Our research group studies how surgeons judge tissue that they can't touch, such as tissue under a remote-controlled instrument. We need a fingertip haptic device: a unit worn on the index finger that presses a soft, air-filled pad against the finger's own pad, with its air supply on the desk. A computer must be able to set, separately and during a trial, how hard the pad presses and how soft it feels, and to read how the finger tilts.

Wearers differ, and they move the hand freely in front of the desk unit for half an hour at a time. The finger unit must not tire the finger or hinder its neighbours. No program fault may hurt the wearer. The room is a dry laboratory at 15 to 30 °C. We build the devices ourselves and will repair and alter them between experiments.

| Need | Target or limit |
|---|---|
| Force on the finger, held | 7.5 N |
| Force on the finger, whatever the program does | 40 N at most |
| Travel of the pad | 15 mm, in at most 0.5 s |
| Fingers to fit | up to 20 mm wide, 12 to 18 mm thick |
| Finger unit, without leads and hose | at most 60 g; 45 x 45 mm seen from above |
| Air into the pad | 0 to 4 ml |
| Air pressure | never above 0.5 bar |
| Reach of the hand | 0.3 m in front of the desk unit |
| Desk space, without leads and hose | 400 x 250 mm |
| Supply | 5 V, at most 18 W |
| Number | 5 a year |
| Parts and materials | about 150 euros a device |

**Design reasoning**

**What the finger can carry**

Two things must be set apart from each other: force and softness. I give each its own drive. One moves the pad against the finger, the other fills it.

The air supply stands on the desk, and the 60 g limit keeps its whole drive there. A standard servo strong enough to push air weighs 52 g, so with a 14 g lift servo the limit is gone before there is any structure. Only the lift stays on the finger. A micro servo lies along the back of the finger with its shaft toward the tip, and the pad hangs below the finger.

**Lifting the pad past the finger**

A lead screw with 0.5 mm pitch would have to turn at 3,600 rpm to make 15 mm in 0.5 s. A crank on the servo is fast enough, but its force changes with its angle, and I want current to mean force. A rack and pinion gives a constant ratio. With 150 degrees of servo travel, 15 mm asks for a pitch radius of at least 5.7 mm. I take 6 mm, which gives 15.7 mm. The gap under the servo then runs from 9.2 to 24.9 mm.

The rack runs in a channel at one front corner, and a 5 mm square post slides in a guide at the opposite rear corner. The carrier hangs on both. The pad's centre is 18.9 mm from the rack's pitch line, so 7.5 N makes 142 N·mm. Over the 24 mm channel that is a pair of 6 N side forces. At a friction of 0.2 they add 2.4 N, so the teeth need about 10 N, or 0.06 N·m. The servo gives 0.10 N·m steadily. With dry guides I estimate 14 N, which is still inside.

The rack costs some symmetry. To clear it, the pad sits 3.7 mm to one side of the finger's middle.

**When the program hangs**

The lift servo stalls at 0.30 N·m, which is 50 N at the teeth: too much for the wearer. A stronger gear wouldn't help him. So the board limits the servo's lasting current to 0.64 A at most, about 0.19 N·m or 32 N. Below that, the controller reads the current and lowers the pad above 0.10 N·m. The limiter passes current only while the controller holds it on, so a reset takes the drive's force away.

With the force capped, the gears can be cut from cheap 5 mm acrylic sheet. The pinion has 20 teeth of module 0.6, shifted outward to thicken their roots to 1.1 mm. With 32 N at the tip, bending is 6 x 32 x 1.35 / (5 x 1.1²) = 43 MPa, against about 70 MPa for cast acrylic. At full stall, which the limiter's capacitor allows for a moment, it is 67 MPa. Neither sum counts the notch at the sharp roots, so they must get a radius and be worked out again. A steel pin in the channel runs in a groove of the rack and stops it 1.3 mm beyond either end of its travel.

**One closed volume of air**

A diaphragm pump with proportional valves would hold any pressure, but the valves alone could use up the 150 euros. A 20 ml medical syringe costs almost nothing, and its plunger's position sets the amount of air. A second rack and pinion, 18 mm in pitch radius, moves it 18.8 mm in 60 degrees. With a 19.1 mm bore that displaces 5.4 ml.

The plunger needs 8.3 N in use. Half a bar on the stopper is 14 N, and the servo gives 22 N steadily and 65 N in a stall. Placing the rack beside the syringe would shorten the pump but tip the plunger. In line, the pump and base are 353 mm long, which the desk allows, and the rack's pitch line lies only 1.9 mm below the syringe's axis.

A rib stops the plunger at 6.5 ml, and a finger that presses the membrane onto the core takes another 0.24 ml. If syringe, hose and pad held 20.1 ml at the start, the pressure would then reach 101 x (20.1 / 13.4 - 1) = 50.5 kPa. So I set the syringe 7 mm further from the drive, for 2 ml more air: 101 x (22.1 / 15.4 - 1) = 44 kPa.

**Making five a year**

At this number nothing pays for injection tooling. The shaped pieces are printed in PLA, which suits a room at 30 °C: support block, front bracket, pad core, syringe bed, drive housing, pump pinion and pump rack. Each is laid so that its layers suit the load or its accurate faces need no support. How warm the lift servo makes block, bracket and skin in half an hour at 7.5 N has to be measured. The housing carries the servo's sill and the rack's floor in one print, so the pump's mesh needs no setting. The plunger coupling is PETG, because its thin front wall is always under load and should bend before it cracks.

Flat pieces are laser-cut: the carrier, post and 10 mm sole plate in acrylic, the base in 6 mm plywood. The lift gears start as laser blanks and have their teeth cut afterwards, since a tooth 1 mm thick is hardly three lines of a usual printer.

The pad's skin is soft silicone, cast on the core and bonded to its sides, so that only the 1 mm membrane rises. Six holes feed air under it.

I buy the servos, the syringe, a small inertial sensor for the tilt, a microcontroller module, the hose and the screws.

**Leads, hose and putting it together**

The air line is 180 mm of silicone tube and 490 mm of soft polyurethane tube, joined by a Luer coupling. Unscrewing it vents the line and sets its zero. The servo's and sensor's leads run as one bundle, 0.54 m long, from the hand to a clip on the base, so a pull never reaches the plugs. The two servos' plugs differ in pitch, so they can't be swapped.

On the desk, housing and sole plate go on the base first. The rack with its coupling slides in, then come the bed, the servo and its pinion, and last the syringe, which drops in from above. On the finger, the rack goes into the bracket and the stop pin behind it; then come servo, block and post. The carrier is screwed on while rack and post stand in their guides, so they set its position. The lift pinion follows, and the strap is threaded last. Two screws and the tie on its hose free the syringe.

**Check against the brief**

- Held force, 7.5 N: met, at 0.06 N·m of the 0.10 N·m available.
- Force limit, 40 N: missed. A lasting stall keeps within it, with 32 N at the teeth. For a moment before that, the capacitor behind the limiter can feed the servo up to its full 50 N, and a servo that runs into the finger at full speed adds to it; to be tested. 50 N is already a miss, so a clutch between lift servo and pinion must slip below 40 N x 6 mm = 0.24 N·m; its weight and length have to be worked out.
- Travel: met, 15.7 mm. The servo's free speed gives 48 mm/s, so about 0.33 s; to be tested with the limiter.
- Fingers: met for size, with 1 mm beside the rack at 20 mm width. Because of the offset, the widest finger overhangs the core by about 1 mm.
- Finger unit: 40.3 x 38.6 mm, met as drawn. I add up about 45 g from volumes and bought weights; to be weighed. That leaves 4.7 mm of length and about 15 g for the clutch and the cover, so with them this need is still open.
- Air, 4 ml: 5.4 ml displaced, less about 1.2 ml lost to compression at 6 kPa, leaves 4.2 ml; to be tested. Under 7.5 N, or 16 kPa on the core's 480 mm², only 2.4 ml is left: missed, unless the free pad is meant, which I must ask. Otherwise stroke and air volume must grow.
- Pressure, 0.5 bar: met for a line vented at the room's temperature, with 0.44 bar by calculation when the plunger is at its rib and the membrane pressed onto the core; to be tested. Closed at 15 °C and used at 30 °C, the line would still reach 101 x (22.1 / 15.4 x 303 / 288 - 1) = 51 kPa, so it must be vented at the coupling before each half-hour session.
- Reach, 0.3 m: met. That is 0.36 m from the clip, with 0.54 m of leads, and 0.50 m from the nozzle, with 0.67 m of hose.
- Desk space: met, 353 x 205 mm.
- Supply: met, 3.1 A at 5 V with both servos stalled, plus the logic, is about 16 W.
- Number: met, with no process that needs more than five.
- Cost: not costed. Hobby servos, a medical syringe, sheet and prints serve it, but the parts list must be priced against 150 euros.
- Comfort: not shown. The unit stands 9 to 10 mm out on either side of the widest finger; half an hour's wear has to be tried.
- Tilt: read from gravity; the error on a moving hand has to be tested.

The weak spots are the acrylic teeth and the single screw in the rack's foot, which shares a 600 N·mm moment with the post at 32 N; the stress round its thread must be worked out. Force is inferred from current, so guide friction blurs it, by about 2.4 N at 7.5 N; the error at each filling has to be measured. The pump's mesh has 0.3 mm of backlash, or 0.09 ml at each reversal. The lift pinion turns uncovered above the fingertip and reaches 0.8 mm lower than the servo's case, so a long nail can touch it, and the need that no program fault may hurt the wearer is missed here too. The front bracket must get a cover over the pinion and its mesh; the room it leaves the nail has to be worked out together with the clutch, which may shift the pinion.

The model that follows doesn't have the clutch or the cover yet. Both guard the finger, so both hold up its release.

design.py (build123d, millimetres) builds the pieces and their assembly, and ends with product, the parts list, where each made piece names the folder of its shop programs. Its other words: bodies: what moves as one, the first standing still; joins: how the copies of a body hold; joints: a tree, each at 0 in the pose drawn; flexible: thin and springy; stops: copies that meet at the end of a range; couples: gears, screws, belts and cables; cables: drawn only; order: each copy with the way it comes from, and how far; show: about six seconds of the product at work; tube: a soft hose that may be pinched shut; slings: cloth or cord fast to two bodies; in_place: wound, tied or threaded where it sits; yearly: how many are made in a year; spec: the ratings, loads, sizes and flows of such a product; drives: what moves each axis; tools: tool points with their payload. Part 1 of 2:

FILE: design.py
"""Fingertip haptic device: a finger unit that lifts a silicone pillow, and a desk syringe pump that inflates it."""

from math import acos, asin, cos, degrees, pi, radians, sin, tan

from build123d import *


PLAY = 0.2  # a side, between printed faces and what slides or lies in them
LEAD_IN = 0.4
PRESSURE_ANGLE = 20
M2_CLEAR, M3_CLEAR, M3_SINK = 2.4, 3.4, 6.72  # ISO 273 holes, ISO 10642 head
M3_CORE = 2.5  # tap drill
WASHER_T = 0.5
TIE_W, TIE_T, TIE_HEAD_L, TIE_HEAD_W, TIE_HEAD_H = 2.5, 1, 5, 4.7, 3.6  # cable tie 2.5 x 100
PILOT_22, PILOT_29 = 1.7, 2.3  # for thread-forming screws 2.2 and 2.9
INSERT_D, INSERT_L = 4, 5  # brass, M3
PIN_PITCH, POWER_PITCH = 2.54, 3.96
OVERRUN = 12  # degrees from the end of a servo's working range to its stop: half a spline tooth, and 3 for its end-point error

# ---------------------------------------------------------------- finger unit
# Its frame: origin on the lift servo's axis behind the ears, x toward the hand, y toward the rack, z up.
WORN_AT, WORN_TURN = (25, -164, 71), (-13, 1, -6)  # where the wearer's finger holds it

# Lift servo, MG92B
MICRO_L, MICRO_W, MICRO_AXIS = 22.8, 12, 6
MICRO_DOWN, MICRO_UP, MICRO_COLLAR = 20.3, 6.2, 10.7
MICRO_EARS, MICRO_EAR_T, MICRO_HOLES = 31.5, 2.5, 27.8
MICRO_SHOULDER, MICRO_TIP = 11.7, 14.5
MICRO_SPLINE, MICRO_SPLINE_ROOT, MICRO_SPLINE_TEETH = 4.8, 4.3, 20
MICRO_LEAD_X, MICRO_WIRE = 18.3, 1.1
MIDDLE_Y = MICRO_AXIS - MICRO_L / 2  # the servo's middle, over the finger
NEAR_EAR_Y, FAR_EAR_Y = MIDDLE_Y - MICRO_HOLES / 2, MIDDLE_Y + MICRO_HOLES / 2
POCKET_W = MICRO_L + 2 * PLAY

# Lift pinion and rack: 7.5 N on the pad asks 10 N of the teeth with greased guides, 14 N with dry ones.
LIFT_MODULE, LIFT_TEETH, LIFT_OUTSIDE, LIFT_FACE = 0.6, 20, 13.6, 5
LIFT_RADIUS = LIFT_MODULE * LIFT_TEETH / 2
LIFT_SHIFT = (LIFT_OUTSIDE / LIFT_MODULE - LIFT_TEETH - 2) / 2
LIFT_PITCH = pi * LIFT_MODULE
LIFT_BACKLASH = 0.06  # on each of the pair
SPLINE_PLAY, SPLINE_MOUTH = 0.04, 4.9  # of the broached spline, and across its lead-in
WASHER_SEAT_D, WASHER_SEAT_DEPTH = 6.2, 2
RACK_L, RACK_GAPS, RACK_PITCH_HEIGHT = 48, 18, 6.1  # a plain foot, and a whole tooth beyond the mesh at the open gap
RACK_BACK_Y = LIFT_RADIUS + RACK_PITCH_HEIGHT
RACK_DATUM = RACK_PITCH_HEIGHT - LIFT_SHIFT * LIFT_MODULE
RACK_H = RACK_DATUM + LIFT_MODULE
RACK_X, RACK_Y = -MICRO_SHOULDER - LIFT_FACE / 2, 9  # the screw in its foot
FOOT_THREAD, FOOT_DRILL = 10, 11.5  # M3 in rack and post, drawn to 0.1 N m only and locked with a dab of silicone
# A pin in the channel runs in a blind groove of the rack: it keeps the rack from tipping out, and stops it at both ends
STOP_PIN_D, STOP_PIN_L, STOP_PIN_Y, STOP_PIN_Z = 2, 5, 9.6, -12.5  # 1.2 to 1.6 of its full diameter bear: 13 MPa at 32 N
GROOVE_W, GROOVE_DEPTH = 2.5, 2.4

# Support block
BLOCK_FRONT, BLOCK_REAR, BLOCK_W, BLOCK_H = 7, 22.4, 37.6, 21
ARM_W, FAR_CHEEK_FRONT, BLOCK_EDGE = 31.8, 12, 0.3
POST_SIDE, POST_L, POST_X, POST_Y = 5, 48, 11.5, -20.6
STRAP_W, STRAP_T, STRAP_X, STRAP_SPAN = 6, 1.5, 18.2, 32.6
STRAP_UNDER, STRAP_OVER = 11, 6  # how far its loop stands from the block
FAR_SIDE_Y, FAR_SCREW_Y, FAR_SCREW_SEAT, DRIVER_WAY = 14.4, 12, 8.5, 4.6  # the far screw lies beyond the ear's end, in a slot of its own
LEAD_WAY, PLUG_WINDOW = (6.4, 2.6), (8.7, 5.8)  # where the servo's lead turns to the rear, and where its plug passes
LEAD_GROOVE = (1.5, 3.8)  # the lead slides along it as the block goes over the servo
FORK_W, FORK_GAP, FORK_LEAD_Z = 10, 3.6, 7.5  # a tie on the sensor's lead pulls against it

# Front bracket
BRACKET_T, BRACKET_TOP = 3, 11.5
BRACKET_SHOULDER_Y, BRACKET_R, CHANNEL_BLEND = 7.2, 0.8, 1.5
PEG_D, PEG_L, EAR_PLAY = 2.2, 2.2, 0.1  # in the servo's far ear
CHANNEL_TOP, CHANNEL_BOTTOM, CHANNEL_MOUTH_Y = 8, -16, 7
CHANNEL_FRONT_T, CHANNEL_REAR_T, CHANNEL_NOTCH = 1, 2.8, 2.5
MESH_PLAY = 0.1  # behind the rack: contact ratio 1.5, and still 1.15 with the print 0.2 out
BRACKET_FRONT = -MICRO_EAR_T - BRACKET_T
CHANNEL_REAR = RACK_X + LIFT_FACE / 2 + PLAY + CHANNEL_REAR_T

# Inertial sensor, GY-521
SENSOR_W, SENSOR_H, SENSOR_T = 21, 16, 1.6
SENSOR_Y, SENSOR_Z = -6.1, 14.4
SENSOR_HOLES, SENSOR_HOLE_V, SENSOR_PINS_V, SENSOR_WIRE = 15.5, -5.2, 6.7, 0.8

# Pillow and carrier
GAP = 12.3  # from the servo's underside to the pillow, as worn
LIFT_RANGE = (-120, 30)  # servo angles 170 to 20: gaps 24.9 to 9.2
PILLOW_X, PILLOW_Y, PILLOW_H = -2.8, -9.1, 13.5
CORE_L, CORE_W, CORE_R, CORE_EDGE = 19.2, 25, 1.5, 0.5
MEMBRANE, AIR_GAP = 1, 0.5
CORE_H = PILLOW_H - MEMBRANE - AIR_GAP
SLIT_TOP, SLIT_H, SLIT_DEPTH = 9.5, 2, 1.2
LIP_W, LIP_T, LIP_SQUEEZE = 2, 1.6, 0.4  # the skin's lip, squeezed 20 % between core and carrier
SKIN_WALLS, SKIN_EDGE = ((-LIP_SQUEEZE, 2), (5, 2), (9.5, 1.7), (PILLOW_H, 1.1)), 2.2  # height, wall
STUB_D, STUB_L = 7, 3.4
SOCKET_D, SOCKET_DEPTH = 4.3, 7  # the polyurethane tube slips in to the shoulder and is glued with epoxy, 88 mm2
AIR_HOLE, AIR_HOLES, AIR_CIRCLE, PLENUM_D, PLENUM_RIM, PLENUM_ROOF = 2, 6, 9, 12, 0.8, 1.6
CORE_SCREWS, CORE_HOLE_D, CORE_HOLE_DEPTH = 14, 3, 6  # the holes take the mould's two pins, and then M2 heat-set inserts
CARRIER_T, CARRIER_EAR_R = 3, 3.5
CARRIER_Z = -MICRO_W / 2 - GAP - PILLOW_H  # its top

# ---------------------------------------------------------------- pump
# It stands in the product's frame: x = 0 under the pinion's axis, y = 0 on the syringe.
BASE_LEFT, BASE_RIGHT, BASE_FRONT, BASE_T = -77, 113, -110, 6
BASE_REAR, HEAD_SUNK = 95, 0.3  # the screws' heads lie just inside its underside
CORNER_R = 1.5
BASE_SCREWS = [(x, y) for x in (-62, 8) for y in (-20, 20)]  # from below into the sole
SOLE_LEFT, SOLE_RIGHT, SOLE_W, SOLE_T = -157, 42, 60, 10
SOLE_FOOT_X, SOLE_FOOT_D = -148, 12  # a clear foot under the end that overhangs the base
BED_LEFT, BED_T = -153, 6
BED_SCREW_X, BED_SCREW_Y = -95, 15
SOLE_TOP = BASE_T + SOLE_T
DECK = SOLE_TOP + BED_T

# Pump servo, standard size
SERVO_L, SERVO_W, SERVO_AXIS = 40.3, 20.2, 10.1
SERVO_DOWN, SERVO_UP, SERVO_COLLAR, SERVO_TIP = 27.2, 10, 11.6, 15.4
SERVO_EARS, SERVO_EAR_T, SERVO_HOLES = 54.5, 2.5, (49.5, 10)
SERVO_SPLINE, SERVO_SPLINE_ROOT, SERVO_SPLINE_TEETH = 5.9, 5.4, 25
SERVO_LEAD, SERVO_WIRE = 4, 1.3
SERVO_X = SERVO_L / 2 - SERVO_AXIS  # the case's middle
HORN_D, HORN_T, HORN_WEB, HORN_CIRCLE = 20, 2, 1.2, 14

# Pump pinion and rack
PUMP_MODULE, PUMP_TEETH, PUMP_FACE = 1.5, 24, 10
PUMP_RADIUS = PUMP_MODULE * PUMP_TEETH / 2
PUMP_PITCH = pi * PUMP_MODULE
PUMP_BACKLASH = 0.15  # on each of the pair: the mesh runs free with the axis 0.35 low
PUMP_RANGE = (0, 60)  # 45 degrees displace 4 ml, 57 displace 5 ml, of which about 4 reach the pad
SILL_Z = DECK + 18  # the servo lies on its window's sill, whole layers above the rack's floor in the same print: that sets the mesh
PINION_Z = SILL_Z + SERVO_W / 2
PUSHER_TEETH, PUSHER_AHEAD = 21, 11  # teeth in all, and on the syringe's side of the pinion
PUSHER_END = -PUSHER_AHEAD * PUMP_PITCH
PUSHER_Z = DECK  # the rack runs greased on its sole, where the mesh presses it
PUMP_STOP_L, PUMP_STOP_H = 5, 2  # a rib on the bed stops the coupling at 6.5 ml
DOVETAIL, DOVETAIL_LAND = 2.2, 0.8
PUSHER_SCREW_Z = DECK + 4.4

# Drive housing
HOUSING_LEFT, HOUSING_RIGHT, HOUSING_TOP, HOUSING_WALL = -22, 40, SOLE_TOP + 50, 11
WALL_BACK = HOUSING_WALL - SOLE_W / 2
RAIL_H, RAIL_Y = 5, 10
HOUSING_SCREWS = [(x, y) for x in (-14, 30) for y in (-14, 14)]
LEAD_NOTCHES = ((3, 5.6), (4.6, 4.3))  # for the servo's grommet, and its lead folded back
HORN_FACE_Y = WALL_BACK + SERVO_TIP + HORN_WEB

# Syringe, 20 ml, with an eccentric ISO 80369-7 Luer slip nozzle
SYRINGE_Z, BARREL_FRONT, BARREL_L, BARREL_D, BARREL_BORE = DECK + 12, -230, 100, 21.5, 19.1  # its distance from the drive sets the air at the start, 22.1 ml with hose and pad
FLANGE_W, FLANGE_H, FLANGE_T = 36, 23, 2
NOZZLE_D, NOZZLE_L, NOZZLE_TAPER, NOZZLE_BORE, NOZZLE_DROP = 4, 10, 0.06, 2, 7
BARREL_FLOOR, BARREL_ML = 1.5, 20
TICK_W, TICK_DEPTH, TICK_ARCS = 0.3, 0.1, (30, 60)  # a tick to each ml on its upper side, a long one to every fifth
STOPPER_X, STOPPER_L = -164, 8
THUMB_D, THUMB_T, STEM_W, NECK_W, STEM_RIB = 21, 1.5, 18, 12, 1.2
FLANGE_X = BARREL_FRONT + BARREL_L - FLANGE_T
CRADLE_L, CRADLE_FOOT_W, CRADLE_W, CRADLE_SHOULDER, CRADLE_TOP = 6.5, 49, 28, DECK + 16.5, DECK + 20
FLANGE_SCREWS, FLANGE_WASHER_D, FLANGE_WASHER_T = 40, 9, 0.8
HEEL_W = 2.5  # each washer bridges from a heel to the flange's ear
SADDLE_L, SADDLE_W, SADDLE_H = 6, 10, 2.2  # keeps the barrel level

# Plunger coupling
COUPLING_BACK, COUPLING_WALL, COUPLING_KEY, COUPLING_TOP = 3.2, 2, 2, DECK + 19
THUMB_PLAY = 0.4
THUMB_X = PUSHER_END - COUPLING_BACK - THUMB_PLAY  # the thumb disc's outer face
PAD_D, PAD_H, PAD_SQUEEZE, PAD_Z = 8, 2.2, 0.4, SYRINGE_Z + 1  # a rubber pad holds the disc against the front wall with about 25 N, three times the push
PAD_RECESS = PAD_H - PAD_SQUEEZE - THUMB_PLAY

# Air line
TUBE_D, TUBE_BORE = 4, 2.5
FITTING_AT, FITTING_TURN, FITTING_L, FITTING_D, BARB_L = (-180, -58, 4.55), 24, 44, 9, 8
CUFF_L, CUFF_WALL = 8, 0.65
BARB_SHANK, BARB_CREST, BARB_TIP, BARB_BORE = 2.8, 3.1, 2.4, 1.6  # they stretch the tube's bore by 12 and 24 %

# Controller, behind the housing; its switch stands clear of it, at the corner nearest the wearer
BOARD_X, BOARD_Y, BOARD_L, BOARD_W, BOARD_T, BOARD_R = 26, 63, 80, 60, 1.6, 3
BOARD_HOLES, BOARD_HOLE, SPACER_L = (72, 52), 3.2, 3
MODULE_AT, MODULE_PINS, MODULE_ROWS, MODULE_HOLE = (-17, 2.6), 15, 6 * PIN_PITCH, 1
PUMP_SOCKET_AT, LIFT_SOCKET_AT, SENSOR_SOCKET_AT = (15, 8), (-5, -20), (-19.5, -20)
# Each lead's wires with their colours, in the order of its socket's pins from -x; the sensor's follow the GY-521 header: VCC, GND, SCL, SDA.
PUMP_WIRES = {"PUMP": "#e8b070", "PUMP_V": "#d86030", "GND": "#6b3a22"}
LIFT_WIRES = {"LIFT": "#e8c070", "LIFT_V": "#d86030", "GND": "#6b3a22"}
SENSOR_WIRES = dict.fromkeys(("SENSOR_V", "GND", "SCL", "SDA"), "grey")
SOCKET_HOLE, POWER_HOLE = 1.2, 1.7
SOCKET_BASE, PLUG_H = 3.2, 12.8
JACK_FRONT, JACK_SLEEVE, JACK_SIDE, JACK_SLOT = 13.7, 6, (4.7, 3), (3, 1)
JACK_AT = (26, BOARD_W / 2 - JACK_FRONT)
SWITCH_AT, SWITCH_PITCH, SWITCH_HOLE = (30, -14), 4.7, 1.6
SWITCH_H, SWITCH_BUSH, SWITCH_PIVOT, SWITCH_THROW = 8.9, 8.9, 15, 25
BOARD_Z = BASE_T + SPACER_L
BOARD_SCREWS = [(BOARD_X + i * BOARD_HOLES[0] / 2, BOARD_Y + j * BOARD_HOLES[1] / 2) for i in (-1, 1) for j in (-1, 1)]

# P-clip that takes the hand's pull off the plugs
CLIP_X, CLIP_Y = 54, -52
CLIP_D, CLIP_W, CLIP_T, CLIP_BEND, CLIP_HOLE, CLIP_SCREW, CLIP_END = 4, 10, 1.2, 1, 4.4, 10, 15
CLIP_AXIS, CLIP_LEGS = CLIP_T + CLIP_D / 2, 2 * CLIP_T + 0.2
CLIP_SCREW_X = CLIP_X + CLIP_SCREW
BUNDLE_D, SLEEVE_D, SLEEVE_L = 2.9, 4.3, 16  # a sleeve is stretched 16 % over the seven wires; the clip squeezes its wall 20 %

UP = (Align.CENTER, Align.CENTER, Align.MIN)
DOWN = (Align.CENTER, Align.CENTER, Align.MAX)


# ---------------------------------------------------------------- shared features
def block(xs, ys, zs, mode=Mode.ADD):
    """A box between the given faces, in the part being built."""
    with Locations((min(xs), min(ys), min(zs))):
        Box(*(max(v) - min(v) for v in (xs, ys, zs)), align=Align.MIN, mode=mode)


def about(middle, size):
    return middle - size / 2, middle + size / 2


def row(count, pitch=PIN_PITCH):
    return [(k - (count - 1) / 2) * pitch for k in range(count)]


def polar(radius, angle):
    return radius * cos(angle), radius * sin(angle)


def turned(points):
    """The half section (radius, z) of a round piece."""
    with BuildSketch(Plane.XZ) as half:
        with BuildLine():
            Polyline(*points, close=True)
        make_face()
    return half.sketch


def serration(outside, root, teeth):
    return [polar((root if k % 2 else outside) / 2, k * pi / teeth) for k in range(2 * teeth)]


def gear_outline(module, teeth, shift, backlash):
    """An involute spur gear with a tooth on +x."""
    alpha, pitch = radians(PRESSURE_ANGLE), module * teeth / 2
    base, tip, root = pitch * cos(alpha), pitch + module * (1 + shift), pitch - module * (1.25 - shift)
    thick = module * (pi / 2 + 2 * shift * tan(alpha)) - backlash
    half = lambda r: thick / (2 * pitch) + tan(alpha) - alpha - tan(acos(min(base / r, 1))) + acos(min(base / r, 1))
    start = max(base, root)
    radii = [start + (tip - start) * (k / 5) ** 1.5 for k in range(6)]
    with BuildSketch() as outline:
        with BuildLine():
            for k in range(teeth):
                mid, step = 2 * pi * k / teeth, 2 * pi / teeth
                for side in (-1, 1):
                    Spline(*[polar(r, mid + side * half(r)) for r in radii])
                    if root < base:
                        Line(polar(root, mid + side * half(base)), polar(base, mid + side * half(base)))
                ThreePointArc(polar(tip, mid - half(tip)), polar(tip, mid), polar(tip, mid + half(tip)))
                ThreePointArc(polar(root, mid + half(root)), polar(root, mid + step / 2), polar(root, mid + step - half(root)))
        make_face()
    return outline.sketch


def rack_gap(module, backlash):
    """One tooth space of a rack, about its datum line."""
    half = lambda v: pi * module / 4 + backlash / 2 + v * tan(radians(PRESSURE_ANGLE))
    low, high = -1.25 * module, 1.1 * module
    return [(-half(low), low), (half(low), low), (half(high), high), (-half(high), high)]


def dovetail(play, top):
    """The pump rack's section (y, z) from its sole up to top, its flanks larger by play."""
    side, flare = PUMP_FACE / 2 + play, DOVETAIL_LAND + play * (2 ** 0.5 - 1)
    right = [(side + DOVETAIL, 0), (side + DOVETAIL, flare), (side, flare + DOVETAIL), (side, top)]
    return right + [(-y, z) for y, z in reversed(right)]


def core_shape(top, bottom=0):
    """The pillow core's outside, with its rebate and slit all round."""
    with BuildPart() as shape:
        with BuildSketch(Plane.XY.offset(bottom)):
            RectangleRounded(CORE_L - 2 * LIP_W, CORE_W - 2 * LIP_W, CORE_R)
        extrude(amount=LIP_T - bottom)
        with BuildSketch(Plane.XY.offset(LIP_T)):
            RectangleRounded(CORE_L, CORE_W, CORE_R)
        extrude(amount=SLIT_TOP - SLIT_H - LIP_T)
        extrude(shape.faces().sort_by(Axis.Z)[-1], amount=SLIT_DEPTH, taper=45)
        extrude(shape.faces().sort_by(Axis.Z)[-1], amount=SLIT_H - SLIT_DEPTH)
        with BuildSketch(Plane.XY.offset(SLIT_TOP)):
            RectangleRounded(CORE_L, CORE_W, CORE_R)
        extrude(amount=top - SLIT_TOP)
        chamfer(shape.edges().group_by(Axis.Z)[-1], CORE_EDGE)
    return shape.part


def skin_shape():
    """The pillow's outside."""
    with BuildPart() as shape:
        for z, wall in SKIN_WALLS:
            with BuildSketch(Plane.XY.offset(z)):
                RectangleRounded(CORE_L + 2 * wall, CORE_W + 2 * wall, CORE_R + wall)
        loft()
        fillet(shape.faces().sort_by(Axis.Z)[-1].edges(), SKIN_EDGE)
    return shape.part


# ---------------------------------------------------------------- finger unit, made pieces
def make_support_block():
    with BuildPart() as support:
        block((BLOCK_FRONT, BLOCK_REAR), about(MIDDLE_Y, BLOCK_W), about(0, BLOCK_H))
        chamfer(support.edges(), BLOCK_EDGE)
        block((0, BLOCK_FRONT), about(MIDDLE_Y, ARM_W), about(0, MICRO_W))
        chamfer(support.edges().filter_by(Axis.X).group_by(Axis.X)[0].group_by(Axis.Y)[0], BLOCK_EDGE)
        block((0, BLOCK_REAR), (MIDDLE_Y, FAR_SIDE_Y), about(0, MICRO_W))
        # The servo's pocket parts the block into two cheeks, joined by a rear wall that lies on the finger.
        block((0, MICRO_DOWN + PLAY), about(MIDDLE_Y, POCKET_W), about(0, BLOCK_H), Mode.SUBTRACT)
        for side in (-1, 1):
            block((0, BLOCK_REAR), about(MIDDLE_Y, POCKET_W), (side * MICRO_W / 2, side * BLOCK_H), Mode.SUBTRACT)
            block((0, FAR_CHEEK_FRONT), (MIDDLE_Y, BLOCK_W), (side * MICRO_W / 2, side * BLOCK_H), Mode.SUBTRACT)
        chamfer([e for e in support.edges().filter_by(Axis.Z).group_by(Axis.X)[0] if abs(e.center().Y - MIDDLE_Y) < POCKET_W / 2 + PLAY], LEAD_IN)
        # Guide for the post, greased with PTFE grease
        guide = POST_SIDE + 2 * PLAY
        block(about(POST_X, guide), about(POST_Y, guide), about(0, BLOCK_H), Mode.SUBTRACT)
        chamfer(support.faces().sort_by(Axis.Z)[:2].sort_by(Axis.Y)[0].inner_wires()[0].edges(), 0.3)
        with Locations(*[(STRAP_X, MIDDLE_Y + y, 0) for y in about(0, STRAP_SPAN)]):
            Box(STRAP_W + 2 * PLAY, STRAP_T + 2 * PLAY, BLOCK_H, mode=Mode.SUBTRACT)
        # Way for the servo's lead and plug
        wall, pocket_side = (MICRO_DOWN + PLAY, BLOCK_REAR), MIDDLE_Y + POCKET_W / 2
        block((BLOCK_REAR - LEAD_WAY[0], BLOCK_REAR), (pocket_side, pocket_side + LEAD_WAY[1]), about(0, LEAD_GROOVE[1]), Mode.SUBTRACT)
        block(wall, (pocket_side - PLUG_WINDOW[0], pocket_side), about(0, PLUG_WINDOW[1]), Mode.SUBTRACT)
        block((0, BLOCK_REAR), (pocket_side, pocket_side + LEAD_GROOVE[0]), about(0, LEAD_GROOVE[1]), Mode.SUBTRACT)
        # Slot for the far screw and its driver, walled off from the lead
        block((FAR_SCREW_SEAT, BLOCK_REAR), (FAR_SCREW_Y - DRIVER_WAY / 2, FAR_SIDE_Y), about(0, DRIVER_WAY), Mode.SUBTRACT)
        # Fork for the sensor's lead, between the driver's ways to the sensor screws
        block(wall, about(SENSOR_Y, FORK_W), (MICRO_W / 2, BLOCK_H / 2))
        block(wall, about(SENSOR_Y, FORK_GAP), (FORK_LEAD_Z - SENSOR_WIRE, BLOCK_H / 2), Mode.SUBTRACT)
        with Locations(Location((0, NEAR_EAR_Y, 0), (0, -90, 0))):
            Hole(PILOT_22 / 2, 8.1)
        with Locations(Location((0, FAR_SCREW_Y, 0), (0, -90, 0))):
            Hole(M2_CLEAR / 2, FAR_SCREW_SEAT)
    return support.part


def make_front_bracket():
    pocket, slot = about(MIDDLE_Y, POCKET_W), about(RACK_X, LIFT_FACE + 2 * PLAY)
    back, near, ear_end = RACK_BACK_Y + MESH_PLAY, MIDDLE_Y - ARM_W / 2, MIDDLE_Y + MICRO_EARS / 2 + EAR_PLAY
    with BuildPart() as bracket:
        # Channel that keeps the rack in mesh, greased with PTFE grease; its top corner makes room for the sensor's nut
        block((slot[0] - CHANNEL_FRONT_T, CHANNEL_REAR), (CHANNEL_MOUTH_Y, FAR_SIDE_Y), (CHANNEL_BOTTOM, CHANNEL_TOP))
        chamfer(bracket.edges().filter_by(Axis.X).group_by(Axis.Z)[-1].sort_by(Axis.Y)[0], CHANNEL_NOTCH)
        block(slot, (0, back), (CHANNEL_BOTTOM, CHANNEL_TOP), Mode.SUBTRACT)
        chamfer([e for e in bracket.edges().group_by(Axis.Z)[0] if slot[0] - PLAY < e.center().X < slot[1] + PLAY and e.center().Y < back + PLAY], 0.3)
        # Plate that straddles the servo's head; its shoulder, 5.3 x 3 at the least, bears the channel's moment with 8 MPa
        with BuildSketch(Plane.YZ.offset(BRACKET_FRONT)):
            Polygon((near, -MICRO_W / 2), (FAR_SIDE_Y, -MICRO_W / 2), (FAR_SIDE_Y, CHANNEL_TOP), (BRACKET_SHOULDER_Y, BRACKET_TOP), (near, BRACKET_TOP), align=None)
            with Locations((MIDDLE_Y, MICRO_W / 2 + PLAY)):
                RectangleRounded(POCKET_W, 2 * MICRO_W, BRACKET_R, align=(Align.CENTER, Align.MAX), mode=Mode.SUBTRACT)
        extrude(amount=BRACKET_T)
        block((CHANNEL_REAR, BRACKET_FRONT), (pocket[1], FAR_SIDE_Y), (-MICRO_W / 2, CHANNEL_TOP))
        # Blend from the shoulder's underside into the channel
        with BuildSketch(Plane.XZ.offset(-FAR_SIDE_Y)):
            with Locations((CHANNEL_REAR + CHANNEL_BLEND, -MICRO_W / 2 - CHANNEL_BLEND)):
                Rectangle(CHANNEL_BLEND, CHANNEL_BLEND, align=(Align.MAX, Align.MIN))
                Circle(CHANNEL_BLEND, mode=Mode.SUBTRACT)
        extrude(amount=FAR_SIDE_Y - CHANNEL_MOUTH_Y)
        # A peg in the far ear's hole and a pad against the ear's end locate and clock the channel; the screw passes the pad
        block((-MICRO_EAR_T, 0), (ear_end, FAR_SIDE_Y), (-MICRO_W / 2, CHANNEL_TOP))
        block((-MICRO_EAR_T, 0), (ear_end, FAR_SCREW_Y + M2_CLEAR / 2), about(0, M2_CLEAR), Mode.SUBTRACT)
        with Locations(Location((-MICRO_EAR_T, FAR_EAR_Y, 0), (0, 90, 0))):
            Cylinder(PEG_D / 2, PEG_L, align=UP)
        chamfer(bracket.edges().filter_by(GeomType.CIRCLE).group_by(Axis.X)[-1], 0.3)
        with Locations(Location((-MICRO_EAR_T, FAR_SCREW_Y, 0), (0, 90, 0))):
            Hole(PILOT_22 / 2, 5.6)
        with Locations(*[Location((-MICRO_EAR_T, y, z), (0, 90, 0)) for y, z in [(NEAR_EAR_Y, 0), *SENSOR_SCREWS]]):
            Hole(M2_CLEAR / 2, BRACKET_T)
        with Locations(Location((CHANNEL_REAR, STOP_PIN_Y, STOP_PIN_Z), (0, 90, 0))):
            Hole(STOP_PIN_D / 2, CHANNEL_REAR_T)
    return bracket.part


def make_lift_pinion():
    with BuildPart() as pinion:
        extrude(gear_outline(LIFT_MODULE, LIFT_TEETH, LIFT_SHIFT, LIFT_BACKLASH), amount=LIFT_FACE)
        with BuildSketch():  # the micro servo's 20-tooth spline
            Polygon(*PINION_SPLINE, align=None)
        extrude(amount=LIFT_FACE, mode=Mode.SUBTRACT)
        Cone(SPLINE_MOUTH / 2, 0, SPLINE_MOUTH / 2, align=UP, mode=Mode.SUBTRACT)
        with Locations((0, 0, LIFT_FACE)):
            Hole(WASHER_SEAT_D / 2, WASHER_SEAT_DEPTH)
    return pinion.part


def make_lift_rack():
    with BuildPart() as rack:
        with BuildSketch():
            Rectangle(RACK_L, RACK_H, align=Align.MIN)
            with Locations(*[(RACK_L - k * LIFT_PITCH, RACK_DATUM) for k in range(RACK_GAPS)]):
                Polygon(*rack_gap(LIFT_MODULE, LIFT_BACKLASH), align=None, mode=Mode.SUBTRACT)
        extrude(amount=LIFT_FACE)
        with BuildSketch(Plane.XY.offset(LIFT_FACE)):
            with Locations((sum(GROOVE_ENDS) / 2, GROOVE_Y)):
                SlotCenterToCenter(GROOVE_ENDS[1] - GROOVE_ENDS[0], GROOVE_W)
        extrude(amount=-GROOVE_DEPTH, mode=Mode.SUBTRACT)
        with Locations(Location((0, RACK_BACK_Y - RACK_Y, LIFT_FACE / 2), (0, -90, 0))):
            Hole(3 / 2, FOOT_THREAD)
            Hole(M3_CORE / 2, FOOT_DRILL)
    return rack.part


def make_guide_post():
    with BuildPart() as post:
        with BuildSketch():
            Rectangle(POST_L, POST_SIDE, align=(Align.MIN, Align.CENTER))
        extrude(amount=POST_SIDE)
        chamfer(post.edges().filter_by(Axis.Z).group_by(Axis.X)[-1], 0.6)
        with Locations(Location((0, 0, POST_SIDE / 2), (0, -90, 0))):
            Hole(3 / 2, FOOT_THREAD)
            Hole(M3_CORE / 2, FOOT_DRILL)
    return post.part


def make_carrier():
    wall = SKIN_WALLS[0][1]
    length, width = CORE_L + 2 * wall, CORE_W + 2 * wall
    (rack_x, rack_y), (post_x, post_y) = CARRIER_SCREWS
    with BuildPart() as carrier:
        with BuildSketch() as outline:
            with BuildLine():
                corners = [(-length / 2, -width / 2), (post_x + CARRIER_EAR_R, -width / 2), (post_x + CARRIER_EAR_R, post_y + CARRIER_EAR_R), (length / 2, post_y + 3 * CARRIER_EAR_R),
                           (length / 2, width / 2), (rack_x + 3 * CARRIER_EAR_R, width / 2), (rack_x + CARRIER_EAR_R / 2, rack_y + CARRIER_EAR_R), (rack_x - CARRIER_EAR_R, rack_y + CARRIER_EAR_R),
                           (rack_x - CARRIER_EAR_R, rack_y - CARRIER_EAR_R), (-length / 2, rack_y - 3 * CARRIER_EAR_R)]
                Polyline(*corners, close=True)
            make_face()
            fillet(outline.vertices(), 3)
            Circle(STUB_D / 2 + PLAY, mode=Mode.SUBTRACT)
            with Locations(*CARRIER_SCREWS):
                Circle(M3_CLEAR / 2, mode=Mode.SUBTRACT)  # screwed on while rack and post stand in their guides, which locate and clock them
            with GridLocations(0, CORE_SCREWS, 1, 2):
                Circle(M2_CLEAR / 2, mode=Mode.SUBTRACT)
        extrude(amount=CARRIER_T)
    return carrier.part


def make_pillow_core():
    roof, socket, floor = CORE_H - PLENUM_ROOF, SOCKET_D / 2, SOCKET_DEPTH - STUB_L
    throat = roof - PLENUM_RIM - (PLENUM_D - TUBE_BORE) / 2
    with BuildPart() as core:
        add(core_shape(CORE_H))
        Cylinder(STUB_D / 2, STUB_L, align=DOWN)
        chamfer(core.edges().group_by(Axis.Z)[0], LEAD_IN)
        # The tube's socket; a cone spreads the air to the holes under the membrane.
        revolve(turned([(0, -STUB_L), (socket + LEAD_IN, -STUB_L), (socket, LEAD_IN - STUB_L), (socket, floor), (TUBE_BORE / 2, floor), (TUBE_BORE / 2, throat),
                        (PLENUM_D / 2, roof - PLENUM_RIM), (PLENUM_D / 2, roof), (0, roof)]), Axis.Z, mode=Mode.SUBTRACT)
        with Locations((0, 0, CORE_H)), PolarLocations(AIR_CIRCLE / 2, AIR_HOLES):
            Hole(AIR_HOLE / 2, PLENUM_ROOF)
        with GridLocations(0, CORE_SCREWS, 1, 2):
            Cylinder(CORE_HOLE_D / 2, CORE_HOLE_DEPTH, align=UP, mode=Mode.SUBTRACT)
    return core.part


def make_pillow_skin():
    """Cast on the core, whose walls, slit and rebate are primed: bonded over 1000 mm2, so that only the membrane rises."""
    with BuildPart() as skin:
        add(skin_shape())
        add(core_shape(PILLOW_H - MEMBRANE, -LIP_SQUEEZE), mode=Mode.SUBTRACT)  # a die-formed cap of soluble wax on the core's face leaves the air gap
    return skin.part


# ---------------------------------------------------------------- pump, made pieces
def make_base_board():
    with BuildPart() as base:
        block((BASE_LEFT, BASE_RIGHT), (BASE_FRONT, BASE_REAR), (0, BASE_T))
        fillet(base.edges().filter_by(Axis.Z), CORNER_R)
        with Locations(*[Location((x, y, 0), (180, 0, 0)) for x, y in BASE_SCREWS]):
            CounterSinkHole(M3_CLEAR / 2, M3_SINK / 2 + HEAD_SUNK, BASE_T, 90)
        with Locations(*BASE_INSERTS):
            Hole(INSERT_D / 2)  # barbed M3 inserts, pressed in flush, take the screws of board and clip from above
    return base.part


def make_sole_plate():
    with BuildPart() as sole:
        block((SOLE_LEFT, SOLE_RIGHT), about(0, SOLE_W), (0, SOLE_T))
        fillet(sole.edges().filter_by(Axis.Z), CORNER_R)
        with Locations(*SOLE_THREADS):
            Hole(3 / 2)
    return sole.part


def make_syringe_bed():
    axis, shoulder, top = (z - SOLE_TOP for z in (SYRINGE_Z, CRADLE_SHOULDER, CRADLE_TOP))
    seat, stop = BARREL_D / 2 + 0.1, THUMB_X - THUMB_T - COUPLING_WALL - PUMP_STOP
    with BuildPart() as bed:
        block((BED_LEFT, HOUSING_LEFT), about(0, SOLE_W), (0, BED_T))
        fillet(bed.edges().filter_by(Axis.Z).group_by(Axis.X)[0], CORNER_R)
        chamfer(bed.edges().group_by(Axis.Z)[-1], LEAD_IN)
        # The barrel drops between two prongs, and two screws clamp its flange flat against them.
        with BuildSketch(Plane.YZ.offset(FLANGE_X - CRADLE_L)):
            outside = [(CRADLE_FOOT_W / 2, BED_T), (CRADLE_FOOT_W / 2, shoulder), (CRADLE_W / 2, top)]
            mouth = [(seat, axis), (seat, top - 2), (seat + 1, top)]
            Polygon(*outside, *[(-y, z) for y, z in reversed(outside)], align=None)
            Polygon(*mouth, *[(-y, z) for y, z in reversed(mouth)], align=None, mode=Mode.SUBTRACT)
            with Locations((0, axis)):
                Circle(seat, mode=Mode.SUBTRACT)
        extrude(amount=CRADLE_L)
        for side in (-1, 1):
            block((FLANGE_X, FLANGE_X + FLANGE_T), (side * CRADLE_FOOT_W / 2, side * (CRADLE_FOOT_W / 2 - HEEL_W)), (BED_T, shoulder))
        with Locations(*[Location((FLANGE_X - CRADLE_L, y, axis), (0, -90, 0)) for y in about(0, FLANGE_SCREWS)]):
            CounterBoreHole(M3_CLEAR / 2, INSERT_D / 2, INSERT_L, CRADLE_L)
        with BuildSketch(Plane.YZ.offset(BED_LEFT + CORNER_R)):
            with Locations((0, BED_T)):
                Rectangle(SADDLE_W, SADDLE_H, align=(Align.CENTER, Align.MIN))
            with Locations((0, axis)):
                Circle(seat, mode=Mode.SUBTRACT)
        extrude(amount=SADDLE_L)
        block((stop - PUMP_STOP_L, stop), about(0, THUMB_D), (BED_T, BED_T + PUMP_STOP_H))
        with Locations(*BED_SCREWS):
            Hole(M3_CLEAR / 2)
    return bed.part


def make_drive_housing():
    length, sill, axis = (HOUSING_LEFT, HOUSING_RIGHT), SILL_Z - SOLE_TOP, PINION_Z - SOLE_TOP
    window = about(SERVO_X, SERVO_L + 3 * PLAY)
    with BuildPart() as housing:
        block(length, (-SOLE_W / 2, WALL_BACK), (0, HOUSING_TOP - SOLE_TOP))
        chamfer(housing.edges().group_by(Axis.Z)[-1], 0.6)
        # Foot, and the dovetail rail that the rack runs in
        block(length, (WALL_BACK, -WALL_BACK), (0, BED_T))
        block(length, (WALL_BACK, WALL_BACK + 1.5), (BED_T, BED_T + 1.5))
        chamfer([e for e in housing.edges().filter_by(Axis.X) if (e.center() - Vector(sum(length) / 2, WALL_BACK + 1.5, BED_T + 1.5)).length < PLAY], 1.4)
        block(length, (-RAIL_Y, RAIL_Y), (BED_T, BED_T + RAIL_H))
        with BuildSketch(Plane.YZ.offset(HOUSING_LEFT)):
            with Locations((0, PUSHER_Z - SOLE_TOP)):
                Polygon(*dovetail(PLAY, RAIL_H), align=None)
        extrude(amount=HOUSING_RIGHT - HOUSING_LEFT, mode=Mode.SUBTRACT)
        # Window for the servo: the sill seats it, all the play lies under the lintel, and a notch passes its lead
        block(window, (-SOLE_W / 2, WALL_BACK), (sill, sill + SERVO_W + 3 * PLAY), Mode.SUBTRACT)
        chamfer([f for f in housing.faces().filter_by(Axis.Y) if abs(f.center().Y - WALL_BACK) < PLAY][0].inner_wires()[0].edges(), LEAD_IN)
        for depth, height in LEAD_NOTCHES:
            block((window[0] - depth, window[0]), (-SOLE_W / 2, WALL_BACK), about(axis, height), Mode.SUBTRACT)
        with Locations(*[Location((x, WALL_BACK, z - SOLE_TOP), (-90, 0, 0)) for x, z in SERVO_SCREWS]):
            Hole(PILOT_29 / 2, 8)
        with Locations(*[(x, y, BED_T) for x, y in HOUSING_SCREWS]):
            Hole(M3_CLEAR / 2, BED_T)
    return housing.part


def make_pump_pinion():
    recess = HORN_FACE_Y + PUMP_FACE / 2
    with BuildPart() as pinion:
        extrude(gear_outline(PUMP_MODULE, PUMP_TEETH, 0, PUMP_BACKLASH), amount=PUMP_FACE)
        # The horn's seat, its four screws, and the way to its centre screw
        Cylinder(HORN_D / 2 + 0.1, recess, align=UP, mode=Mode.SUBTRACT)
        chamfer(pinion.faces().sort_by(Axis.Z)[0].inner_wires()[0].edges(), LEAD_IN)
        Hole(7.6 / 2)
        with PolarLocations(HORN_CIRCLE / 2, 4):
            Hole(PILOT_22 / 2)
    return pinion.part


def make_pump_rack():
    datum, length = PINION_Z - PUMP_RADIUS - PUSHER_Z, PUSHER_TEETH * PUMP_PITCH
    with BuildPart() as rack:
        with BuildSketch(Plane.YZ):
            Polygon(*dovetail(0, datum + PUMP_MODULE), align=None)
        extrude(amount=length)
        chamfer([e for e in rack.edges().group_by(Axis.X)[-1] if e.center().Z < DOVETAIL + DOVETAIL_LAND], LEAD_IN)
        with BuildSketch(Plane.XZ):
            with Locations(*[(k * PUMP_PITCH, datum) for k in range(PUSHER_TEETH + 1)]):
                Polygon(*rack_gap(PUMP_MODULE, PUMP_BACKLASH), align=None)
        extrude(amount=PUMP_FACE, both=True, mode=Mode.SUBTRACT)
        with Locations(Location((0, 0, PUSHER_SCREW_Z - PUSHER_Z), (0, -90, 0))):
            Hole(INSERT_D / 2, INSERT_L + 2)  # M3 heat-set insert
    return rack.part


def make_plunger_coupling():
    """Its back lies on the rack's end at x = 0; the thumb disc drops into the slot from above."""
    slot = (-COUPLING_BACK - THUMB_T - THUMB_PLAY, -COUPLING_BACK)
    inside, height = THUMB_D + 2 * PLAY, (PLAY, COUPLING_TOP - PUSHER_Z)
    axis = SYRINGE_Z - PUSHER_Z
    with BuildPart() as coupling:
        block((slot[0] - COUPLING_WALL, 0), about(0, inside + 2 * COUPLING_WALL), height)
        fillet(coupling.edges().filter_by(Axis.Z), 1.5)
        block(slot, about(0, inside), height, Mode.SUBTRACT)
        chamfer(coupling.faces().sort_by(Axis.Z)[-1].inner_wires()[0].edges(), LEAD_IN)
        # Notch for the plunger's neck, deep enough to pass the screw
        with BuildSketch(Plane.YZ.offset(slot[0])):
            with Locations((0, axis)):
                Polygon((-NECK_W / 2 - 0.5, height[1]), (-NECK_W / 2 - 0.5, -5), (-3.5, -axis), (3.5, -axis), (NECK_W / 2 + 0.5, -5), (NECK_W / 2 + 0.5, height[1]), align=None)
        extrude(amount=-COUPLING_WALL, mode=Mode.SUBTRACT)
        # Two keys beside the rack's foot keep it upright.
        for side in (-1, 1):
            foot = PUMP_FACE / 2 + DOVETAIL + PLAY
            block((0, COUPLING_KEY), (side * foot, side * (foot + COUPLING_WALL)), (PLAY, RAIL_H))
        with Locations(Location((slot[1], 0, PUSHER_SCREW_Z - PUSHER_Z), (0, -90, 0))):
            CounterSinkHole(M3_CLEAR / 2, M3_SINK / 2, COUPLING_BACK, 90)
        with Locations(Location((slot[1], 0, PAD_Z - PUSHER_Z), (0, -90, 0))):
            Cylinder(PAD_D / 2 + PLAY, PAD_RECESS, align=DOWN, mode=Mode.SUBTRACT)
    return coupling.part


def make_controller_board():
    jack_x, jack_y = JACK_AT
    with BuildPart() as board:
        with BuildSketch():
            RectangleRounded(BOARD_L, BOARD_W, BOARD_R)
            with GridLocations(*BOARD_HOLES, 2, 2):
                Circle(BOARD_HOLE / 2, mode=Mode.SUBTRACT)
            with Locations(MODULE_AT), GridLocations(PIN_PITCH, MODULE_ROWS, MODULE_PINS, 2):
                Circle(MODULE_HOLE / 2, mode=Mode.SUBTRACT)
            for place, ways, pitch, hole in ((PUMP_SOCKET_AT, 3, POWER_PITCH, POWER_HOLE), (LIFT_SOCKET_AT, 3, PIN_PITCH, SOCKET_HOLE), (SENSOR_SOCKET_AT, 4, PIN_PITCH, SOCKET_HOLE)):
                with Locations(place), GridLocations(pitch, 0, ways, 1):
                    Circle(hole / 2, mode=Mode.SUBTRACT)
            with Locations(SWITCH_AT), GridLocations(0, SWITCH_PITCH, 1, 3):
                Circle(SWITCH_HOLE / 2, mode=Mode.SUBTRACT)
            with Locations(JACK_AT, (jack_x, jack_y + JACK_SLEEVE), Location((jack_x - JACK_SIDE[0], jack_y + JACK_SIDE[1], 0), (0, 0, 90))):
                SlotOverall(*JACK_SLOT, mode=Mode.SUBTRACT)
        extrude(amount=BOARD_T)
    return board.part


# ---------------------------------------------------------------- bought units
def servo_seams(middle, length, width, heights):
    """The joints between a servo's lid, body and floor."""
    for z in heights:
        with BuildSketch(Plane.XY.offset(z)) as seam:
            with Locations((middle, 0)):
                Rectangle(length + 1, width + 1)
                RectangleRounded(length - 0.4, width - 0.4, 0.5, mode=Mode.SUBTRACT)
        yield seam.sketch


def make_lift_servo():
    """Ears on z = 0, output along +z, lead toward +x."""
    with BuildPart() as case:
        block(about(MIDDLE_Y, MICRO_L), about(0, MICRO_W), (-MICRO_DOWN, MICRO_UP))
        fillet(case.edges().filter_by(Axis.Z), 0.6)
        for seam in servo_seams(MIDDLE_Y, MICRO_L, MICRO_W, (-2, 2.4 - MICRO_DOWN)):
            extrude(seam, amount=0.2, mode=Mode.SUBTRACT)
        with BuildSketch():
            with Locations((MIDDLE_Y, 0)):
                RectangleRounded(MICRO_EARS, MICRO_W, 0.6)
                with GridLocations(MICRO_HOLES, 0, 2, 1):
                    Circle(M2_CLEAR / 2, mode=Mode.SUBTRACT)
                with GridLocations(MICRO_EARS, 0, 2, 1):
                    Rectangle(MICRO_EARS - MICRO_HOLES, 1, mode=Mode.SUBTRACT)
        extrude(amount=MICRO_EAR_T)
        with BuildSketch(Plane.XY.offset(MICRO_UP)):
            Circle(MICRO_W / 2 - 0.1)
            with Locations((-MICRO_W / 2, 0)):
                Circle(2.8)
        extrude(amount=MICRO_COLLAR - MICRO_UP)
        chamfer(case.edges().group_by(Axis.Z)[-1], 0.4)
        with Locations((0, 0, MICRO_COLLAR)):
            Hole(5.7 / 2, 3)
        block(about(MICRO_AXIS, 2), about(0, 3 * MICRO_WIRE + 0.4), about(-MICRO_LEAD_X, MICRO_WIRE + 0.4), Mode.SUBTRACT)
    return case.part


def make_lift_servo_output():
    with BuildPart() as output:
        with Locations((0, 0, MICRO_SHOULDER)):
            Cylinder(5.6 / 2, MICRO_SHOULDER - MICRO_COLLAR + 3, align=DOWN)
        with BuildSketch(Plane.XY.offset(MICRO_SHOULDER)):
            Polygon(*serration(MICRO_SPLINE, MICRO_SPLINE_ROOT, MICRO_SPLINE_TEETH), align=None)
        extrude(amount=MICRO_TIP - MICRO_SHOULDER)
        with Locations((0, 0, MICRO_TIP)):
            Hole(2.5 / 2, 5.5)
    return output.part


def make_pump_servo():
    """Ears on z = 0, output along +z, lead toward +x."""
    with BuildPart() as case:
        block(about(-SERVO_X, SERVO_L), about(0, SERVO_W), (-SERVO_DOWN, SERVO_UP))
        fillet(case.edges().filter_by(Axis.Z), 1.2)
        chamfer(case.edges().group_by(Axis.Z)[0], 0.5)
        for seam in servo_seams(-SERVO_X, SERVO_L, SERVO_W, (-2, SERVO_LEAD + 3 - SERVO_DOWN)):
            extrude(seam, amount=0.25, mode=Mode.SUBTRACT)
        with BuildSketch():
            with Locations((-SERVO_X, 0)):
                RectangleRounded(SERVO_EARS, SERVO_W - 1.2, 1.5)
                with GridLocations(*SERVO_HOLES, 2, 2):
                    Circle(4.4 / 2, mode=Mode.SUBTRACT)
        extrude(amount=SERVO_EAR_T)
        with BuildSketch(Plane.XY.offset(SERVO_UP)):
            Circle(13 / 2)
            with Locations((-8, 0)):
                Circle(10 / 2)
        extrude(amount=SERVO_COLLAR - SERVO_UP)
        with Locations((0, 0, SERVO_COLLAR)):
            Hole(SERVO_SPLINE / 2 + 0.05, 3)
        # Four case screws in its floor, and the lead's grommet
        with Locations((-SERVO_X, 0, -SERVO_DOWN)), GridLocations(SERVO_L - 5, SERVO_W - 5, 2, 2):
            Cylinder(1.8, 0.8, align=UP, mode=Mode.SUBTRACT)
            Box(2, 0.4, 1.5, align=UP, mode=Mode.SUBTRACT)
            Box(0.4, 2, 1.5, align=UP, mode=Mode.SUBTRACT)
        block((SERVO_AXIS, SERVO_AXIS + 2.8), about(0, 5.2), about(SERVO_LEAD - SERVO_DOWN, 4))
        block(about(SERVO_AXIS + 2.8, 3), about(0, 3 * SERVO_WIRE + 0.3), about(SERVO_LEAD - SERVO_DOWN, SERVO_WIRE + 0.4), Mode.SUBTRACT)
    return case.part


def make_pump_servo_output():
    with BuildPart() as output:
        with Locations((0, 0, SERVO_COLLAR)):
            Cylinder(SERVO_SPLINE / 2, 3, align=DOWN)
        with BuildSketch(Plane.XY.offset(SERVO_COLLAR)):
            Polygon(*serration(SERVO_SPLINE - 0.02, SERVO_SPLINE_ROOT, SERVO_SPLINE_TEETH), align=None)
        extrude(amount=SERVO_TIP - SERVO_COLLAR)
        with Locations((0, 0, SERVO_TIP)):
            Hole(3 / 2, 6)
    return output.part


def make_servo_horn():
    """Its outer face lies on z = 0."""
    hub = SERVO_TIP + HORN_WEB - SERVO_COLLAR - 0.5
    with BuildPart() as horn:
        Cylinder(HORN_D / 2, HORN_T, align=DOWN)
        Cylinder(9 / 2, hub, align=DOWN)
        with BuildSketch(Plane.XY.offset(-HORN_WEB)):
            Polygon(*serration(SERVO_SPLINE + 0.04, SERVO_SPLINE_ROOT + 0.06, SERVO_SPLINE_TEETH), align=None)
        extrude(amount=-hub, mode=Mode.SUBTRACT)
        Hole(3.2 / 2)
        with PolarLocations(HORN_CIRCLE / 2, 4):
            Hole(M2_CLEAR / 2)
    return horn.part


def make_sensor_board():
    """Its back lies on z = 0, the header's edge toward +y."""
    with BuildPart() as board:
        Box(SENSOR_W, SENSOR_H, SENSOR_T, align=UP)
        with Locations((0, SENSOR_HOLE_V)), GridLocations(SENSOR_HOLES, 0, 2, 1):
            Hole(3 / 2)
        with Locations(*[(u, SENSOR_PINS_V) for u in row(8)]):
            Hole(1 / 2)
    return board.part


def make_sensor_chips():
    with BuildPart() as chips:
        with Locations((0, 0, SENSOR_T)):
            Box(4, 4, 0.9, align=UP)  # MPU-6050
            with Locations((7.6, 0.8)):
                Box(1.6, 2.9, 1.1, align=UP)  # regulator
    return chips.part


def make_sensor_passives():
    with BuildPart() as passives:
        with Locations((0, 0, SENSOR_T)), Locations(*[(u, 2) for u in (-6.4, -5, -3.6, 3.6, 5)], *[(u, -0.4) for u in (-5, -3.6, 3.6, 5)], *[(u, -4.4) for u in (-1.2, 0, 1.2)]):
            Box(0.8, 1.6, 0.6, align=UP)
    return passives.part


def make_sensor_header():
    with BuildPart() as bar:
        with Locations(*[(u, SENSOR_PINS_V) for u in row(8)]):
            Box(PIN_PITCH, PIN_PITCH, PIN_PITCH, align=DOWN)
            Box(0.64, 0.64, PIN_PITCH, align=DOWN, mode=Mode.SUBTRACT)
    return bar.part


def make_sensor_pins():
    with BuildPart() as pins:
        with Locations(*[(u, SENSOR_PINS_V, SENSOR_T) for u in row(8)]):
            Box(0.64, 0.64, SENSOR_T + PIN_PITCH + 6, align=DOWN)
            Cone(0.85, 0.3, 1.4, align=UP)  # solder
    return pins.part

def make_finger_strap():
    """A loop through both cheeks, closed on itself over the servo."""
    # Its ends overlap by 30 and are set to the finger, but are drawn as one band
    with BuildPart() as strap:
        with BuildSketch(Plane.YZ):
            for side, mode in ((1, Mode.ADD), (-1, Mode.SUBTRACT)):
                half, more = (STRAP_SPAN + side * STRAP_T) / 2, side * STRAP_T / 2
                bend = BLOCK_H / 2 + (side > 0) * STRAP_T / 3  # it bends over the slots' inner edges
                with BuildLine():
                    ThreePointArc((-half, bend), (0, BLOCK_H / 2 + STRAP_OVER + more + (side > 0) * STRAP_T / 2), (half, bend))
                    ThreePointArc((-half, -bend), (0, -BLOCK_H / 2 - STRAP_UNDER - more), (half, -bend))
                    for y in (-half, half):
                        Line((y, -bend), (y, bend))
                make_face(mode=mode)
        extrude(amount=STRAP_W / 2, both=True)
    return strap.part


def make_syringe_barrel():
    """Along z from its closed end; the nozzle lies toward +x."""
    outside, inside = BARREL_D / 2, BARREL_BORE / 2
    with BuildPart() as barrel:
        revolve(turned([(0, 0), (outside - 1.2, 0), (outside, 1.2), (outside, BARREL_L), (inside + LEAD_IN, BARREL_L), (inside, BARREL_L - 2), (inside, BARREL_FLOOR), (0, BARREL_FLOOR)]), Axis.Z)
        with BuildSketch(Plane.XY.offset(BARREL_L - FLANGE_T)):
            Ellipse(FLANGE_H / 2, FLANGE_W / 2)
            Circle(outside - 0.2, mode=Mode.SUBTRACT)
        extrude(amount=FLANGE_T)
        with Locations((NOZZLE_DROP, 0, 0)):
            Cone(NOZZLE_D / 2, (NOZZLE_D + NOZZLE_TAPER * NOZZLE_L) / 2, NOZZLE_L, align=DOWN)
            with Locations((0, 0, BARREL_FLOOR)):
                Cylinder(NOZZLE_BORE / 2, NOZZLE_L + BARREL_FLOOR, align=DOWN, mode=Mode.SUBTRACT)
        with BuildSketch(Plane.XZ.rotated((0, 0, 180 - TICK_ARCS[0] / 2))) as ticks:
            with Locations(*[(outside, BARREL_FLOOR + ml * 1000 / (pi * inside ** 2)) for ml in range(BARREL_ML + 1)]):
                Rectangle(2 * TICK_DEPTH, TICK_W)
        for step, arc in zip((1, 5), TICK_ARCS):
            revolve(ticks.sketch.faces().sort_by(Axis.Z)[::step], Axis.Z, arc, mode=Mode.SUBTRACT)
    return barrel.part


def make_syringe_stopper():
    lip, waist = BARREL_BORE / 2, BARREL_BORE / 2 - 0.7
    with BuildPart() as stopper:
        revolve(turned([(0, -1), (waist, 0), (lip, 0.5), (lip, 2), (waist, 2.7), (waist, STOPPER_L - 2.7), (lip, STOPPER_L - 2), (lip, STOPPER_L - 0.5), (waist, STOPPER_L),
                        (4, STOPPER_L), (4, STOPPER_L - 2), (6, STOPPER_L - 2), (6, STOPPER_L - 4), (0, STOPPER_L - 4)]), Axis.Z)
    return stopper.part


def make_syringe_plunger():
    """Along z from the stopper's back."""
    length = THUMB_X - STOPPER_X - STOPPER_L
    with BuildPart() as plunger:
        revolve(turned([(0, -4), (6, -4), (6, -2), (4, -2), (4, 0), (STEM_W / 2, 0), (STEM_W / 2, 1.2), (0, 1.2)]), Axis.Z)
        rib = [(STEM_W / 2, 1), (STEM_W / 2, length - 16), (NECK_W / 2, length - 9), (NECK_W / 2, length - 1)]
        for plane in (Plane.XZ, Plane.YZ):
            with BuildSketch(plane):
                Polygon(*rib, *[(-r, z) for r, z in reversed(rib)], align=None)
            extrude(amount=STEM_RIB / 2, both=True)
        with Locations((0, 0, length)):
            Cylinder(THUMB_D / 2, THUMB_T, align=DOWN)
    return plunger.part


def make_tube_fitting():
    """A male and a female Luer lock, screwed together, each with a barb."""
    end, shank, bore = FITTING_L / 2, BARB_SHANK / 2, BARB_BORE / 2
    tail = [(BARB_TIP / 2, end), (BARB_CREST / 2, end - 3), (shank, end - 3.2), (shank, end - BARB_L), (2.4, end - BARB_L)]
    with BuildPart() as fitting:
        revolve(turned([(bore, end), *tail, (2.8, 5), (FITTING_D / 2 - 0.5, 4.5), (FITTING_D / 2 - 0.5, -4.5), (3.2, -5), *[(r, -z) for r, z in reversed(tail)], (bore, -end)]), Axis.Z)
        with PolarLocations(FITTING_D / 2 - 0.5, 8):
            Box(1, 1, 8)
    return fitting.part


def headings(spots, first, last):
    """The direction of a smooth run at each of its points."""
    between = [(c - b).normalized() + (b - a).normalized() for a, b, c in zip(spots, spots[1:], spots[2:])]
    return [w.normalized() for w in (Vector(first), *between, Vector(last))]


def tube_along(points):
    """The air tube: straight over its first and last leg, and in two tangent arcs from each point to the next."""
    first, *spots, last = [Vector(p) for p in points]
    ways = headings(spots, spots[0] - first, last - spots[-1])
    with BuildPart() as tube:
        with BuildLine():
            Line(first, spots[0])
            for a, b, u, v in zip(spots, spots[1:], ways, ways[1:]):
                along, spread = (b - a).dot(u + v), 2 * (1 - u.dot(v))
                reach = ((along ** 2 + spread * (b - a).length ** 2) ** 0.5 - along) / spread
                knee = (a + b + (u - v) * reach) / 2
                TangentArc(a, knee, tangent=u)
                TangentArc(knee, b, tangent=b - v * reach - knee)
            Line(spots[-1], last)
        with BuildSketch(Plane(first, z_dir=ways[0])):
            Circle(TUBE_D / 2)
            Circle(TUBE_BORE / 2, mode=Mode.SUBTRACT)
        sweep()
    return tube.part


def make_pump_tube():
    """From the syringe's nozzle, over which it is stretched, to the fitting."""
    tip, root = NOZZLE_D / 2 - 0.1, (NOZZLE_D + NOZZLE_TAPER * CUFF_L) / 2 - 0.1
    with BuildPart() as tube:
        add(tube_along([point(NOZZLE, 0, 0, -4), point(NOZZLE, 0, 0, -6), *PUMP_TUBE_WAY, point(FITTING, 0, 0, -FITTING_L / 2), point(FITTING, 0, 0, BARB_L - FITTING_L / 2)]))
        revolve(NOZZLE * turned([(TUBE_BORE / 2, -4), (TUBE_D / 2, -4), (tip + CUFF_WALL, 0), (root + CUFF_WALL, CUFF_L), (root, CUFF_L), (tip, 0)]), Axis(NOZZLE))
    return tube.part


def make_finger_tube():
    """From the fitting, with a slack loop under the hand, to the socket in the pillow's core."""
    return tube_along([point(FITTING, 0, 0, FITTING_L / 2 - BARB_L), point(FITTING, 0, 0, FITTING_L / 2), *FINGER_TUBE_WAY,
                       point(PILLOW, 0, 0, -STUB_L - 1), point(PILLOW, 0, 0, SOCKET_DEPTH - STUB_L)])


def make_tube_tie():
    inside = NOZZLE_D / 2 + CUFF_WALL - 0.05  # squeezes the tube's wall by a quarter
    with BuildPart() as tie:
        Cylinder(inside + TIE_T, TIE_W)
        with Locations((-inside - TIE_HEAD_H / 2, 0)):
            Box(TIE_HEAD_H, TIE_HEAD_L, TIE_HEAD_W)
        Hole(inside)
    return tie.part


def make_lead_tie():
    """Drawn tight round the sensor's four wires, which run along x."""
    with BuildPart() as tie:
        with BuildSketch(Plane.YZ):
            SlotOverall(4 * SENSOR_WIRE + 2 * TIE_T, SENSOR_WIRE + 2 * TIE_T)
            SlotOverall(4 * SENSOR_WIRE, SENSOR_WIRE, mode=Mode.SUBTRACT)
        extrude(amount=TIE_W / 2, both=True)
        with Locations((0, 0, SENSOR_WIRE / 2)):
            Box(TIE_HEAD_W, TIE_HEAD_L, TIE_HEAD_H, align=UP)
    return tie.part


def make_lead_clip():
    """Nylon P-clip, closed: the leads run along y, the screw lies toward +x."""
    loop, bend, upper = (CLIP_D + CLIP_T) / 2, CLIP_BEND + CLIP_T / 2, CLIP_LEGS - CLIP_T / 2
    fall = asin((CLIP_AXIS - upper - bend) / (loop + bend))
    knee = (loop + bend) * cos(fall)
    with BuildPart() as clip:
        with BuildLine(Plane.XZ) as path:
            Line((CLIP_END, CLIP_T / 2), (0, CLIP_T / 2))
            CenterArc((0, CLIP_AXIS), loop, -90, -270 - degrees(fall))
            CenterArc((knee, upper + bend), bend, 180 - degrees(fall), 90 + degrees(fall))
            Line((knee, upper), (CLIP_END, upper))
        with BuildSketch(Plane((CLIP_END, 0, CLIP_T / 2), (0, 1, 0), (-1, 0, 0))):
            Rectangle(CLIP_W, CLIP_T)
        sweep(path=path.line)
        with Locations((CLIP_SCREW, 0, CLIP_LEGS)):
            Hole(CLIP_HOLE / 2)
        fillet(clip.edges().filter_by(Axis.Z).group_by(Axis.X)[-1], 0.4 * CLIP_W)
    return clip.part


def make_controller_module():
    """Arduino Nano on its two pin rows, USB toward +x."""
    with BuildPart() as module:
        with GridLocations(0, MODULE_ROWS, 1, 2):
            Box(MODULE_PINS * PIN_PITCH, PIN_PITCH, PIN_PITCH, align=UP)
        with GridLocations(PIN_PITCH, MODULE_ROWS, MODULE_PINS, 2):
            Box(0.64, 0.64, 3, align=DOWN)
        with Locations((0, 0, PIN_PITCH)):
            Box(43.2, 17.8, BOARD_T, align=UP)
    return module.part
